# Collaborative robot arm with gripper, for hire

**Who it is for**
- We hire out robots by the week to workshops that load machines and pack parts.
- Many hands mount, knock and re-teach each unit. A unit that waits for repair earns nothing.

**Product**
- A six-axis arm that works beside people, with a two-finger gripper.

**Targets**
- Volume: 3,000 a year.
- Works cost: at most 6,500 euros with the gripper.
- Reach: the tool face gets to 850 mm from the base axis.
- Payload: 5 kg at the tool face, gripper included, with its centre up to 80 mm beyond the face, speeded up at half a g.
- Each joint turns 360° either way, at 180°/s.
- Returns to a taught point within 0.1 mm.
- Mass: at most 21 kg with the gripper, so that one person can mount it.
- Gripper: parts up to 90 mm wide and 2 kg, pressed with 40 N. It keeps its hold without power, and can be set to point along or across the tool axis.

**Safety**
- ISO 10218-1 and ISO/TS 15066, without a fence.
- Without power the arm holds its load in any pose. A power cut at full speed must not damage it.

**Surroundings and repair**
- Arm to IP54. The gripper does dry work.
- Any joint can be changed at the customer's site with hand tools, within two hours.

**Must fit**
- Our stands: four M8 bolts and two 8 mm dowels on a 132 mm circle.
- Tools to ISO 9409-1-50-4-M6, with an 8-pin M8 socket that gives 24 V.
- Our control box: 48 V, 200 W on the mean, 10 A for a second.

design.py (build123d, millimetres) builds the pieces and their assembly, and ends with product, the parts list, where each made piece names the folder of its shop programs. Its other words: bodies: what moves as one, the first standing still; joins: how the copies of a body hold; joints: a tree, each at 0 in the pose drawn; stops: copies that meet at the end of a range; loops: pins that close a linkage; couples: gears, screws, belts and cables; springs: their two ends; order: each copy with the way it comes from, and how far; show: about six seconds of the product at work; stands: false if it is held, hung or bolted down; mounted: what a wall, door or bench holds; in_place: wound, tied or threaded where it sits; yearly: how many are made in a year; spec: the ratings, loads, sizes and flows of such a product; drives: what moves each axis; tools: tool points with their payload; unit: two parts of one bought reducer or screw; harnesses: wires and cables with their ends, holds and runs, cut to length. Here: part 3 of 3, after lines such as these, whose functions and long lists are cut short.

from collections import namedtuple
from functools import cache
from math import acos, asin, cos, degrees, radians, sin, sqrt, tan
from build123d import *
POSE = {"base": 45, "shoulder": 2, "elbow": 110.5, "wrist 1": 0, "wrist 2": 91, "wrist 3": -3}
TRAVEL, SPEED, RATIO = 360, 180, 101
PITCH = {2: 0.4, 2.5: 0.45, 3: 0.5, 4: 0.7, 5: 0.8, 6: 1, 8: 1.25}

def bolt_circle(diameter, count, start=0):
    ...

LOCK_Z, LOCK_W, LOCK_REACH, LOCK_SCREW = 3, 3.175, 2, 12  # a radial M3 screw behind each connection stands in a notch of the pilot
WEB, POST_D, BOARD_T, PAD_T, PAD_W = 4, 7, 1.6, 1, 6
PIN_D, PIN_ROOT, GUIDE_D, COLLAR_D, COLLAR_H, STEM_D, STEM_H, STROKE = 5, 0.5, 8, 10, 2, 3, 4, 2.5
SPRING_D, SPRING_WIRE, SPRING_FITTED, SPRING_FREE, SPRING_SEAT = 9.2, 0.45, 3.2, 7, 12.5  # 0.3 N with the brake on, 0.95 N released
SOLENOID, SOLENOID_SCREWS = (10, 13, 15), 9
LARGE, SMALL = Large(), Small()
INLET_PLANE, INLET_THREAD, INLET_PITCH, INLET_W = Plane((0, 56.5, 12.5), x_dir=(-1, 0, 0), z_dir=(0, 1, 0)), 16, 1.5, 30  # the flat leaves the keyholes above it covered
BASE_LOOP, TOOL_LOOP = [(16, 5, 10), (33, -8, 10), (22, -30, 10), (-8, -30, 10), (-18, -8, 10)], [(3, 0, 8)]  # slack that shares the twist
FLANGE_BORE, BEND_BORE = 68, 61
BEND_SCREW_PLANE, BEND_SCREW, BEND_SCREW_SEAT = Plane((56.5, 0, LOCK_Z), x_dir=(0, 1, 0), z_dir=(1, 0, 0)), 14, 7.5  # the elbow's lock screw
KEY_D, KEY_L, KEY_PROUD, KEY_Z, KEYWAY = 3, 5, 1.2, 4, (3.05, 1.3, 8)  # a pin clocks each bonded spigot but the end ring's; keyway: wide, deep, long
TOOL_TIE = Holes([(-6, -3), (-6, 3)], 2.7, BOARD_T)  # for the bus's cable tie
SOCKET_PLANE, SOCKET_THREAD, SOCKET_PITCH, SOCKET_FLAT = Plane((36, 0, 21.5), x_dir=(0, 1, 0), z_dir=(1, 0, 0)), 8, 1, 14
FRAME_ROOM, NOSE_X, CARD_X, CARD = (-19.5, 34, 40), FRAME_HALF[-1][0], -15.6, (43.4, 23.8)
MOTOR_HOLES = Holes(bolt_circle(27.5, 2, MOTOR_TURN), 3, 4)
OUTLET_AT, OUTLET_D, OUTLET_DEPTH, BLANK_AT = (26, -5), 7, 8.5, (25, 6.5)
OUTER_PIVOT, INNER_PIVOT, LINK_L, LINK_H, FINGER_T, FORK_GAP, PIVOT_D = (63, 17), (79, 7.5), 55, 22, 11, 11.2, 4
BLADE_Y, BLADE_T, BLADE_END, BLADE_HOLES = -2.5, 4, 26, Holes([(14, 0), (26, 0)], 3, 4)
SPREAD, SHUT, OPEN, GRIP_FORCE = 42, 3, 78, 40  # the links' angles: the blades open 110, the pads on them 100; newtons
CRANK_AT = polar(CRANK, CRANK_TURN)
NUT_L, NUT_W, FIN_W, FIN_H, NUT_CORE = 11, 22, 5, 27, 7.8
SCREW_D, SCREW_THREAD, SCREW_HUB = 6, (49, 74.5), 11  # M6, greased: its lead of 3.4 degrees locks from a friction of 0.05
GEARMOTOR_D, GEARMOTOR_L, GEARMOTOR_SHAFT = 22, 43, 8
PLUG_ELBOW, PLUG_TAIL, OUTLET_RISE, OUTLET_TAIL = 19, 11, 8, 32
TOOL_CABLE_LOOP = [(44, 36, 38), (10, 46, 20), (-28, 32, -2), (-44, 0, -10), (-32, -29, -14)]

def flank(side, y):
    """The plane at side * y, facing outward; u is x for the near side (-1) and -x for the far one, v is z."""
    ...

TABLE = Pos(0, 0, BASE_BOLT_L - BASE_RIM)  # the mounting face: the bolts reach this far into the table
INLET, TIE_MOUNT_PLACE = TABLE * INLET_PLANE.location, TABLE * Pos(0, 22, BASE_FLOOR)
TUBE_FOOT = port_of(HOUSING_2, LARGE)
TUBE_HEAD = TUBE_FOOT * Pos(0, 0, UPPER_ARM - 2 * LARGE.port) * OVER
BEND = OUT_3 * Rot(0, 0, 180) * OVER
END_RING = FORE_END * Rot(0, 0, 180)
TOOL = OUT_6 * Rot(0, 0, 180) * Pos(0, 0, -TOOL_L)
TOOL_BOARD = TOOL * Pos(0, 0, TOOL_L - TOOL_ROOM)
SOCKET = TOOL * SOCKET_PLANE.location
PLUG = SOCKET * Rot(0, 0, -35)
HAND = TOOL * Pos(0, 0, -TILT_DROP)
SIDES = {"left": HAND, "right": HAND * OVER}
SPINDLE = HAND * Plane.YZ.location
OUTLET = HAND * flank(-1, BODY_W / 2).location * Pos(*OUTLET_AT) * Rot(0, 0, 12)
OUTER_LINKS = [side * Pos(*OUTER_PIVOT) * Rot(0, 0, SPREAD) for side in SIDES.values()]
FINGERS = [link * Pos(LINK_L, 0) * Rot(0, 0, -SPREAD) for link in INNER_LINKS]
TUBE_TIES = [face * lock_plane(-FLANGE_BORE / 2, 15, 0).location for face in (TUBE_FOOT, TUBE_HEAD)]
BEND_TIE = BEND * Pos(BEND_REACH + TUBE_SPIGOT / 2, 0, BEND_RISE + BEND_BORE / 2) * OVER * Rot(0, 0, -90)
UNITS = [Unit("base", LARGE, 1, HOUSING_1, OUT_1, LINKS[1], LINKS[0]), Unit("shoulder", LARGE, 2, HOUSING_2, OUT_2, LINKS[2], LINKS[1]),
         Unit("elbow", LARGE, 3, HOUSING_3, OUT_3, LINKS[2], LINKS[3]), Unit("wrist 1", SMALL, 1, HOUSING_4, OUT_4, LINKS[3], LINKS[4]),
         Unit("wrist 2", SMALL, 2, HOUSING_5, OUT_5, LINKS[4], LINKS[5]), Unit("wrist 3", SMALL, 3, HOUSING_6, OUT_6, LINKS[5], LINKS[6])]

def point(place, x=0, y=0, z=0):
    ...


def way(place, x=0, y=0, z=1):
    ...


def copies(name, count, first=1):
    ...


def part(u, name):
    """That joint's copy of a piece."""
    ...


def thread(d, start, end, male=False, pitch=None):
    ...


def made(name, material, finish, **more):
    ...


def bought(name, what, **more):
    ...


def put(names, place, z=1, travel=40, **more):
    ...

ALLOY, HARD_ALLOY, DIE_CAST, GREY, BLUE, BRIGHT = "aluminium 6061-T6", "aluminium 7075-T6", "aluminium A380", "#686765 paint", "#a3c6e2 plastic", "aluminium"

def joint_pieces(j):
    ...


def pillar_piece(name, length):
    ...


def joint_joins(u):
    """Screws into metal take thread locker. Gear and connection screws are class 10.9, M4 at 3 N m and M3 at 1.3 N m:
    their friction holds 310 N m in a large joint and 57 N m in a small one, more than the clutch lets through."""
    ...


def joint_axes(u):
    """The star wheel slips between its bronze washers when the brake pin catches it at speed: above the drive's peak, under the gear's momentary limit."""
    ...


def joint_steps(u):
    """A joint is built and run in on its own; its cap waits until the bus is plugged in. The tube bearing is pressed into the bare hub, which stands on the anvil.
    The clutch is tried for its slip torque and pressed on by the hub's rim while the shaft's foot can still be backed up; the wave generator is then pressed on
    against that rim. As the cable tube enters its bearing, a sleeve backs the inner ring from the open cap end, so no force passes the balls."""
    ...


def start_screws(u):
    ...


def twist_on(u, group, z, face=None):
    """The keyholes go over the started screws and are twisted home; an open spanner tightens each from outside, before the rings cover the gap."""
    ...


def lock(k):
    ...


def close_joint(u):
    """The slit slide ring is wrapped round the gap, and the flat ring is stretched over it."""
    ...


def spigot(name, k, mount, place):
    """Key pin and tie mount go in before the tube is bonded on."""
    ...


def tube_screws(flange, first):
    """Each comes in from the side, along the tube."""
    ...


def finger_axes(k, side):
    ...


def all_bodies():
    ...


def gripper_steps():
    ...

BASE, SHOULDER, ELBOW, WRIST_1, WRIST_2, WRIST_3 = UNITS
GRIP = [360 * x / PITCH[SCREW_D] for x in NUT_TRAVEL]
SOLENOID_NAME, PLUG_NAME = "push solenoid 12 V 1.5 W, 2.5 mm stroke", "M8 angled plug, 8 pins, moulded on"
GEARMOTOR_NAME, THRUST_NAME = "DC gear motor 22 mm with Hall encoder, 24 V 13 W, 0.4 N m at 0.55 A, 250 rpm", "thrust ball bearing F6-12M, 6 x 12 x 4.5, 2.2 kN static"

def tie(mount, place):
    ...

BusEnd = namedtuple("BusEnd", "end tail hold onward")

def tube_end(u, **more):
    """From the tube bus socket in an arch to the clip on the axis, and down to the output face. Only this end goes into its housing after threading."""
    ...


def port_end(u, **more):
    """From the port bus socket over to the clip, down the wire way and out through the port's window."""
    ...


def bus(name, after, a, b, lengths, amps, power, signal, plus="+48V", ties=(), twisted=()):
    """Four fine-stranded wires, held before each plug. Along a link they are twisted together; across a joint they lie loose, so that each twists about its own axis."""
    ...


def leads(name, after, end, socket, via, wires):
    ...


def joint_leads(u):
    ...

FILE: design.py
TOOL_PINS = [("AI2", "white"), ("AI3", "brown"), ("DI1", "green"), ("DI0", "yellow"), ("+24V", "grey"), ("DO1", "pink"), ("DO0", "blue"), ("GND", "red")]
MOTOR_PINS = [("M1", "red"), ("M2", "black"), ("+3V3", "brown"), ("GND", "green"), ("ENC_A", "blue"), ("ENC_B", "violet")]
GRIPPER_PINS = [5, 8, 7, 6, 4, 3]  # the tool socket's pins, in the order of the gripper's plug


def tool_wires(pins):
    return [(net, f"AWG28 PTFE {colour}", 0.6 if net in ("+24V", "GND") else 0.02) for net, colour in (TOOL_PINS[k - 1] for k in pins)]


def harnesses():
    heavy, light, thin, fine, fused = *(f"AWG{n} silicone" for n in (20, 22, 24, 26)), "FUSED_48V>+48V"
    inlet = BusEnd({"on": "Base connector-1", "by": "lead", "at": point(INLET, z=-12), "out": [0, -1, 0], "row": [1, 0, 0], "pitch": 2.5}, [24],
                   tie("Tie mount-1", TIE_MOUNT_PLACE), [point(TABLE, *p) for p in BASE_LOOP])
    tool = BusEnd({"board": "Tool board-1", "ref": "J1"}, [9], {"tie": "Tool board-1", "at": point(TOOL_BOARD, TOOL_TIE.at[0][0], 0, BOARD_T + 1.7), "along": way(TOOL, 1, 0, 0)},
                  [point(TOOL_BOARD, *p) for p in TOOL_LOOP])
    outlet_end = {"on": "Cable outlet-1", "at": point(OUTLET, z=-OUTLET_DEPTH), "out": way(OUTLET, z=-1), "row": way(HAND), "pitch": 0.9}
    motor_wires = [(net, f"AWG28 PTFE {colour}", 0.55 if net[0] == "M" else 0.02) for net, colour in MOTOR_PINS]
    return [
        *(harness for u in UNITS for harness in joint_leads(u)),
        bus("base bus", "Tie mount-1", tube_end(BASE, after="@base"), inlet, [265], 4.2, heavy, light),
        bus("shoulder bus", "@shoulder", tube_end(SHOULDER), port_end(BASE), [205], 3.5, heavy, light),
        bus("upper arm bus", "@Tube flange-2", port_end(SHOULDER, after="@upper tube"), port_end(ELBOW, after="@elbow"), [92, 256, 92], 2.4, heavy, light,
            ties=[tie(f"Tube tie mount-{k}", place) for k, place in enumerate(TUBE_TIES, 1)], twisted=(0, 1, 2)),
        bus("forearm bus", "Bend tie mount-1", tube_end(ELBOW, after="@forearm"), port_end(WRIST_1, after="@wrist 1"), [225, 345], 1.4, light, light,
            ties=[tie("Bend tie mount-1", BEND_TIE)], twisted=(1,)),
        *(bus(f"{u.name} bus", f"@{v.name}", tube_end(u), port_end(v), [150], 1, thin, fine, fused) for u, v in ((WRIST_1, WRIST_2), (WRIST_2, WRIST_3))),
        bus("tool bus", "Tool board screw-1", tube_end(WRIST_3, after="@tool flange"), tool, [117], 0.4, fine, fine, fused),
        leads("tool socket", "Tool socket-1", {"on": "Tool socket-1", "at": point(SOCKET, z=-9), "out": way(SOCKET, z=-1), "row": way(SOCKET, 1, 0, 0), "pitch": 0.8},
              {"board": "Tool board-1", "ref": "J2", "fitted_in_place": True}, [20], tool_wires(range(1, 9))),
        {"name": "tool cable", "ends": {"plug": {"on": "Tool socket-1", "drawn": "Tool plug-1", "by": "M8 8", "at": point(PLUG, PLUG_TAIL, 0, PLUG_ELBOW), "out": way(PLUG), "exit": way(PLUG, 1, 0, 0)},
                                        "boot": {"on": "Cable outlet-1", "by": "mould", "at": point(OUTLET, -OUTLET_TAIL, 0, OUTLET_RISE), "out": way(OUTLET, -1, 0, 0)}},
         "runs": [["plug", 228, *(point(HAND, *p) for p in TOOL_CABLE_LOOP), "boot"]],
         "cables": [{"kind": "6x0.14 cable", "d": 4.2, "from": "plug", "to": "boot",
                     "cores": [[net, str(pin), str(pin), size.split()[-1], amps] for pin, (net, size, amps) in zip(GRIPPER_PINS, tool_wires(GRIPPER_PINS))]}]},
        # these six are the tool cable's own cores, which run on through the boot
        leads("gripper supply", "Gripper board-1", outlet_end, {"board": "Gripper board-1", "ref": "J1", "fitted_in_place": True}, [40], tool_wires(GRIPPER_PINS)),
        leads("gripper motor", "Gripper board-1", {"on": "Gearmotor-1", "at": point(HAND, 14, GEARMOTOR_D / 2), "out": way(HAND, 0, 1, 0), "row": way(HAND), "pitch": 0.9},
              {"board": "Gripper board-1", "ref": "J2"}, [26], motor_wires),
    ]


product = {
    "name": "Six-axis collaborative robot arm with two-finger gripper",
    "yearly": 3000,
    "pieces": {
        **made("Base flange", ALLOY, BRIGHT), **joint_pieces(LARGE), **joint_pieces(SMALL),
        **made("Brake spring", "spring steel", "steel"),
        **made("Tube flange", ALLOY, BRIGHT), **made("Upper tube", ALLOY, BRIGHT), **made("Elbow bend", "aluminium A356", GREY),
        **made("Forearm tube", ALLOY, BRIGHT), **made("End ring", HARD_ALLOY, BRIGHT), **made("Forearm band", "rubber NBR", "black rubber"),
        **made("Tool flange", ALLOY, BRIGHT, threads=[thread(SOCKET_THREAD, SOCKET_PLANE.origin, SOCKET_PLANE.offset(-9).origin, False, SOCKET_PITCH)]), **made("Tool board", "FR4", "green plastic"),
        **made("Adapter", ALLOY, BRIGHT), **made("Bracket", ALLOY, "#8b8781 paint"), **made("Gripper frame", ALLOY, BRIGHT),
        **made("Gripper plate", ALLOY, "#e9ebe9 paint"), **made("Gripper board", "FR4", "green plastic"),
        **made("Lead screw", "alloy steel 42CrMo4", "steel", threads=[thread(SCREW_D, *((0, 0, z) for z in SCREW_THREAD), True)]),
        **made("Drive nut", "phosphor bronze", "bronze", threads=[thread(SCREW_D, (-NUT_L / 2, 0, 0), (NUT_L / 2, 0, 0))]),
        **made("Crank block", "steel C45", "blackened steel"), **made("Bearing retainer", "stainless steel 304", "steel"),
        **made("Outer link", ALLOY, BRIGHT), **made("Inner link", ALLOY, BRIGHT), **made("Finger", ALLOY, BRIGHT), **made("Fingertip", "rubber NBR", "black rubber"),
        **pillar_piece("Large tall pillar", LARGE.pillars[0]), **pillar_piece("Large pillar", LARGE.pillars[1]), **pillar_piece("Small pillar", SMALL.pillars[0]),
        **bought("Solenoid", SOLENOID_NAME, grams=10, material="steel", finish="zinc steel", threads=[thread(2, (*p, 0), (*p, 4.5)) for p in bolt_circle(SOLENOID_SCREWS, 2, 90)]),
        **bought("Plunger", SOLENOID_NAME, grams=2, material="steel", finish="steel"),
        **bought("Base connector", "M12 power panel connector, 4 pins, 63 V 12 A", grams=22, material="brass", finish="nickel", threads=[thread(INLET_THREAD, (0, 0, 0), (0, 0, -12), True, INLET_PITCH)]),
        **{name: {"bought": "self-adhesive cable tie mount 10 x 15" + seat, "material": "PA6", "finish": "white plastic"}
           for name, seat in (("Tie mount", ""), ("Tube tie mount", f", for a {FLANGE_BORE} mm bore"), ("Bend tie mount", f", for a {BEND_BORE} mm bore"))},
        **bought("Tool socket", "M8 panel connector, 8 pins, 30 V 1.5 A", grams=5, material="brass", finish="nickel", threads=[thread(SOCKET_THREAD, (0, 0, 7), (0, 0, -9), True, SOCKET_PITCH)]),
        **bought("Tool plug", PLUG_NAME, grams=4, material="PA6", finish="#6dbb6a plastic"),
        **bought("Plug nut", PLUG_NAME, grams=2, material="brass", finish="nickel", threads=[thread(SOCKET_THREAD, (0, 0, 2), (0, 0, 7), False, SOCKET_PITCH)]),
        **bought("Cable outlet", "angled strain relief boot, moulded on the tool cable", material="TPE", finish="black rubber"),
        **bought("Gearmotor", GEARMOTOR_NAME, grams=85, material="steel", finish="steel", threads=[thread(3, (*p, 0), (*p, -MOTOR_HOLES.depth)) for p in MOTOR_HOLES.at]),
        **bought("Gearmotor shaft", GEARMOTOR_NAME, material="steel", finish="steel"),
        **bought("Thrust bearing inner", THRUST_NAME, material="steel", finish="steel"), **bought("Thrust bearing outer", THRUST_NAME, material="steel", finish="steel"),
        **bought("Thrust washer", "sintered bronze thrust washer 6 x 12 x 1, graded from 0.75 to 1.25 mm in steps of 0.05", material="sintered bronze", finish="bronze"),
        **bought("Cap screw", "button head sealing screw M3 x 8, with an O-ring in its head", material="steel", finish="zinc steel", threads=[thread(3, (0, 0, 0), (0, 0, -8), True)]),
        **bought("Pivot bush", "sintered bronze bush 4 x 6 x 4", material="sintered bronze", finish="bronze"),
        **bought("Finger bush", "sintered bronze bush 4 x 6 x 10", material="sintered bronze", finish="bronze"),
        **bought("Base bolt", "ISO4762 M8x20", finish="blackened steel"),
        **{name: {"bought": what, "finish": "zinc steel" if "screw" in name else "steel"} for name, what in {
            "Lock screw": f"ISO4026 M3x{LOCK_SCREW}", "Key pin": f"ISO2338 {KEY_D}x{KEY_L}", "Solenoid screw": "ISO4762 M2x5", "Tube screw": "ISO4762 M4x12",
            "Bend screw": f"ISO4762 M3x{BEND_SCREW}", "End ring screw": "ISO4017 M3x8", "Forearm screw": "ISO10642 M3x10", "Tool board screw": "ISO4762 M3x6", "Adapter dowel": "ISO2338 6x10",
            "Adapter screw": "ISO7380 M6x12", "Bracket screw": "ISO7380 M5x12", "Tilt screw": "ISO7380 M3x8", "Gripper screw": "ISO4762 M2.5x8", "Blanking screw": "ISO4762 M5x6",
            "Hub screw": "ISO4026 M3x4", "Gearmotor screw": "ISO7380 M3x20", "Pivot pin": "ISO2338 4x30", "Knuckle pin": "ISO2338 4x22", "Drive pin": "ISO2338 3x22"}.items()},
    },
    "bodies": all_bodies(),
    "joins": [
        *(join for u in UNITS for join in joint_joins(u)),
        ["Tube flange-1", "Upper tube-1", "glue"], ["Tube flange-2", "Upper tube-1", "glue"], ["Elbow bend-1", "Forearm tube-1", "glue"], ["End ring-1", "Forearm tube-1", "glue"],
        ["Tie mount-1", "Base flange-1", "glue"], ["Forearm band-1", "End ring-1", "press"], ["Adapter dowel-1", "Adapter-1", "press"], ["Cable outlet-1", "Gripper frame-1", "press"],
        ["Key pin-1", "Tube flange-1", "press"], ["Key pin-2", "Tube flange-2", "press"], ["Key pin-3", "Elbow bend-1", "press"],
        ["Tube tie mount-1", "Tube flange-1", "glue"], ["Tube tie mount-2", "Tube flange-2", "glue"], ["Bend tie mount-1", "Elbow bend-1", "glue"],
        *([f"Pivot bush-{k + 1}", f"Gripper plate-{k // 4 + 1}", "press"] for k in range(8)), *([f"Finger bush-{k + 1}", f"Finger-{k // 2 + 1}", "press"] for k in range(4)),
        *([f"{pin}-{k}", f"Outer link-{k}", "press"] for k in (1, 2) for pin in ("Pivot pin", "Knuckle pin", "Drive pin")),
        *([f"{pin}-{k + 2}", f"Inner link-{k}", "press"] for k in (1, 2) for pin in ("Pivot pin", "Knuckle pin")),
        *([f"Fingertip-{k}", f"Finger-{k}", "glue"] for k in (1, 2)),
    ],
    "joints": [*(axis for kind in zip(*map(joint_axes, UNITS)) for axis in kind),
               {"name": "grip", "type": "hinge", "on": "tool", "moves": "lead screw", "at": point(HAND, NOSE_X), "axis": way(HAND, -1, 0, 0), "range": GRIP},
               {"name": "nut", "type": "slide", "on": "tool", "moves": "nut", "at": point(HAND, OUTER_PIVOT[0]), "axis": way(SPINDLE)},
               *(axis for k, side in enumerate(SIDES) for axis in finger_axes(k, side))],
    "stops": [stop for u in UNITS for stop in ({"joint": f"{u.name} brake", "at": 0, "between": [part(u, "brake pin"), part(u, "pin guide")]},
                                               {"joint": f"{u.name} brake", "at": STROKE, "between": [part(u, "Plunger"), part(u, "Solenoid")]})],
    "springs": [{"copy": part(u, "Brake spring"), "from": [u.stator_on, point(u.housing, *u.size.pin_at, u.size.collar_z - SPRING_FITTED)],
                 "to": [f"{u.name} brake", point(u.housing, *u.size.pin_at, u.size.collar_z)]} for u in UNITS],
    "loops": [*({"between": [f"{side} block", f"{side} outer link"], "at": point(link, *CRANK_AT), "axis": way(link)} for side, link in zip(SIDES, OUTER_LINKS)),
              *({"between": [f"{side} inner link", f"{side} finger"], "at": point(finger), "axis": way(finger)} for side, finger in zip(SIDES, FINGERS))],
    "couples": [*({"follows": f"{u.name} rotor", "drive": u.name, "ratio": -RATIO if u in (BASE, SHOULDER) else RATIO,
                   "between": [part(u, "wave generator"), part(u, "flexspline" if u in (BASE, SHOULDER) else "circular spline")], "unit": True} for u in UNITS),
                {"follows": "nut", "drive": "grip", "ratio": PITCH[SCREW_D] / 360, "between": ["Drive nut-1", "Lead screw-1"]}],
    "drives": [*({"joint": u.name, "by": [part(u, "stator"), part(u, "rotor")], "rated": u.size.rated, "peak": u.size.peak, "speed": SPEED, "brake": True} for u in UNITS),
               {"joint": "grip", "by": ["Gearmotor-1", "Gearmotor shaft-1"], "rated": 0.4, "peak": 0.4, "speed": 1500},
               *({"joint": f"{u.name} brake", "by": [part(u, "Solenoid"), part(u, "Plunger")], "rated": 1, "peak": 2, "speed": 100} for u in UNITS)],
    "harnesses": harnesses(),
    "tools": [{"on": "Tool flange-1", "at": point(TOOL), "payload_kg": 5}],  # in all; of these 5 kg the fingers are rated for 2

    "order": [
        {"put": ["Base flange-1"]}, put(copies("Base bolt", 4), TABLE), put("Base connector-1", INLET), put("Tie mount-1", TABLE),
        start_screws(BASE), joint_steps(BASE), twist_on(BASE, "base", 1), lock(1),
        start_screws(SHOULDER), joint_steps(SHOULDER), twist_on(SHOULDER, "shoulder", 1), lock(2),
        {"group": "upper tube", "steps": [*(spigot(f"Tube flange-{k}", k, f"Tube tie mount-{k}", place) for k, place in enumerate(TUBE_TIES, 1)),
                                          {"put": ["Upper tube-1"]}, put("@Tube flange-1", TUBE_FOOT, -1), put("@Tube flange-2", TUBE_HEAD, -1)]},
        put("@upper tube", TUBE_FOOT), lock(3), *tube_screws(TUBE_FOOT, 1),
        joint_steps(ELBOW), put("@elbow", TUBE_FOOT), lock(4), *tube_screws(TUBE_HEAD, LARGE.count + 1),
        {"group": "forearm", "steps": [spigot("Elbow bend-1", 3, "Bend tie mount-1", BEND_TIE), {"put": ["End ring-1"]}, put("Forearm tube-1", END_RING),
                                       put("Forearm screw-1", END_RING * Plane.YZ.location), put("@Elbow bend-1", END_RING), start_screws(ELBOW)]},
        twist_on(ELBOW, "forearm", -1), put("Bend screw-1", BEND * BEND_SCREW_PLANE.location),
        {"group": "wrist 1", "steps": [*joint_steps(WRIST_1)["steps"], put(copies("End ring screw", SMALL.count), END_RING)]},
        twist_on(WRIST_1, "wrist 1", -1, END_RING), lock(5), {"put": ["Forearm band-1"], "in_place": "opened"},
        *(step for k, before, u in ((6, WRIST_1, WRIST_2), (7, WRIST_2, WRIST_3)) for step in (
            {"group": u.name, "steps": [*joint_steps(u)["steps"], start_screws(before)]}, twist_on(before, u.name, -1), lock(k))),
        {"group": "tool flange", "steps": [{"put": ["Tool flange-1"]}, put("Tool board-1", TOOL), put(copies("Tool board screw", 2), TOOL), put("Tool socket-1", SOCKET), start_screws(WRIST_3)]},
        twist_on(WRIST_3, "tool flange", -1), lock(8),
        *(step for u in UNITS for step in close_joint(u)),
        {"group": "adapter", "steps": [{"put": ["Adapter-1"]}, put("Adapter dowel-1", TOOL)]},
        put("@adapter", TOOL, -1), put(copies("Adapter screw", 4), TOOL, -1), put("Bracket-1", TOOL, -1), put(copies("Bracket screw", 2), TOOL, -1, 70),
        gripper_steps(), put("@gripper", SPINDLE, 1, 60), put(copies("Tilt screw", 3), HAND * flank(-1, 0).location), put(copies("Tilt screw", 3, 4), HAND * flank(1, 0).location),
        put(["Tool plug-1", "Plug nut-1"], SOCKET),
    ],
    "show": [
        {"move": {"base": -25, "shoulder": 18, "elbow": -10, "wrist 1": -55, "wrist 2": -10, "wrist 3": 15, "grip": 1400}, "seconds": 1.4},
        {"move": {"grip": -1000}, "seconds": 1.7},
        {"move": {"base": 25, "shoulder": -15, "elbow": -25, "wrist 1": 10, "wrist 2": 60, "wrist 3": -45}, "seconds": 1.4},
        {"move": {"base": 75, "shoulder": 25, "elbow": -22, "wrist 1": -50, "wrist 2": 5, "wrist 3": 30}, "seconds": 1.4},
        {"move": {"grip": 0}, "seconds": 0.7},
        {"move": {name: 0 for name in (*POSE, "grip")}, "seconds": 1.4},
    ],
    "stands": False, "mounted": ["Base flange-1", *copies("Base bolt", 4)],
    "spec": {"grams": 18400 + 650,  # the gripper's 650 g is an estimate
             "volts": 48, "watts": 200, "ip": 54, "mates": [["Base flange-1", "PCD 132"], ["Tool flange-1", "PCD 50"]],
             "loads": [{"on": "Tool flange-1", "newtons": 75, "way": [0, 0, -1], "at": point(TOOL)},  # 5 kg, speeded up at half a g
                       *({"on": f"Finger-{k}", "newtons": 15, "way": [0, 0, -1], "at": point(finger, BLADE_END, BLADE_Y)} for k, finger in enumerate(FINGERS, 1)),  # 2 kg likewise
                       *({"joint": u.name, "newton_metres": u.size.peak} for u in UNITS),
                       *({"on": f"Finger-{k}", "newtons": GRIP_FORCE, "way": way(finger, 0, 1, 0), "at": point(finger, BLADE_END, BLADE_Y)} for k, finger in enumerate(FINGERS, 1))],
             "work": [{"drive": "grip", "by": "motor", "out": "left outer link", "travel": OPEN - SHUT, "newtons": 2 * GRIP_FORCE * LINK_L, "rated": 400}]},  # both fingers' load on one
}
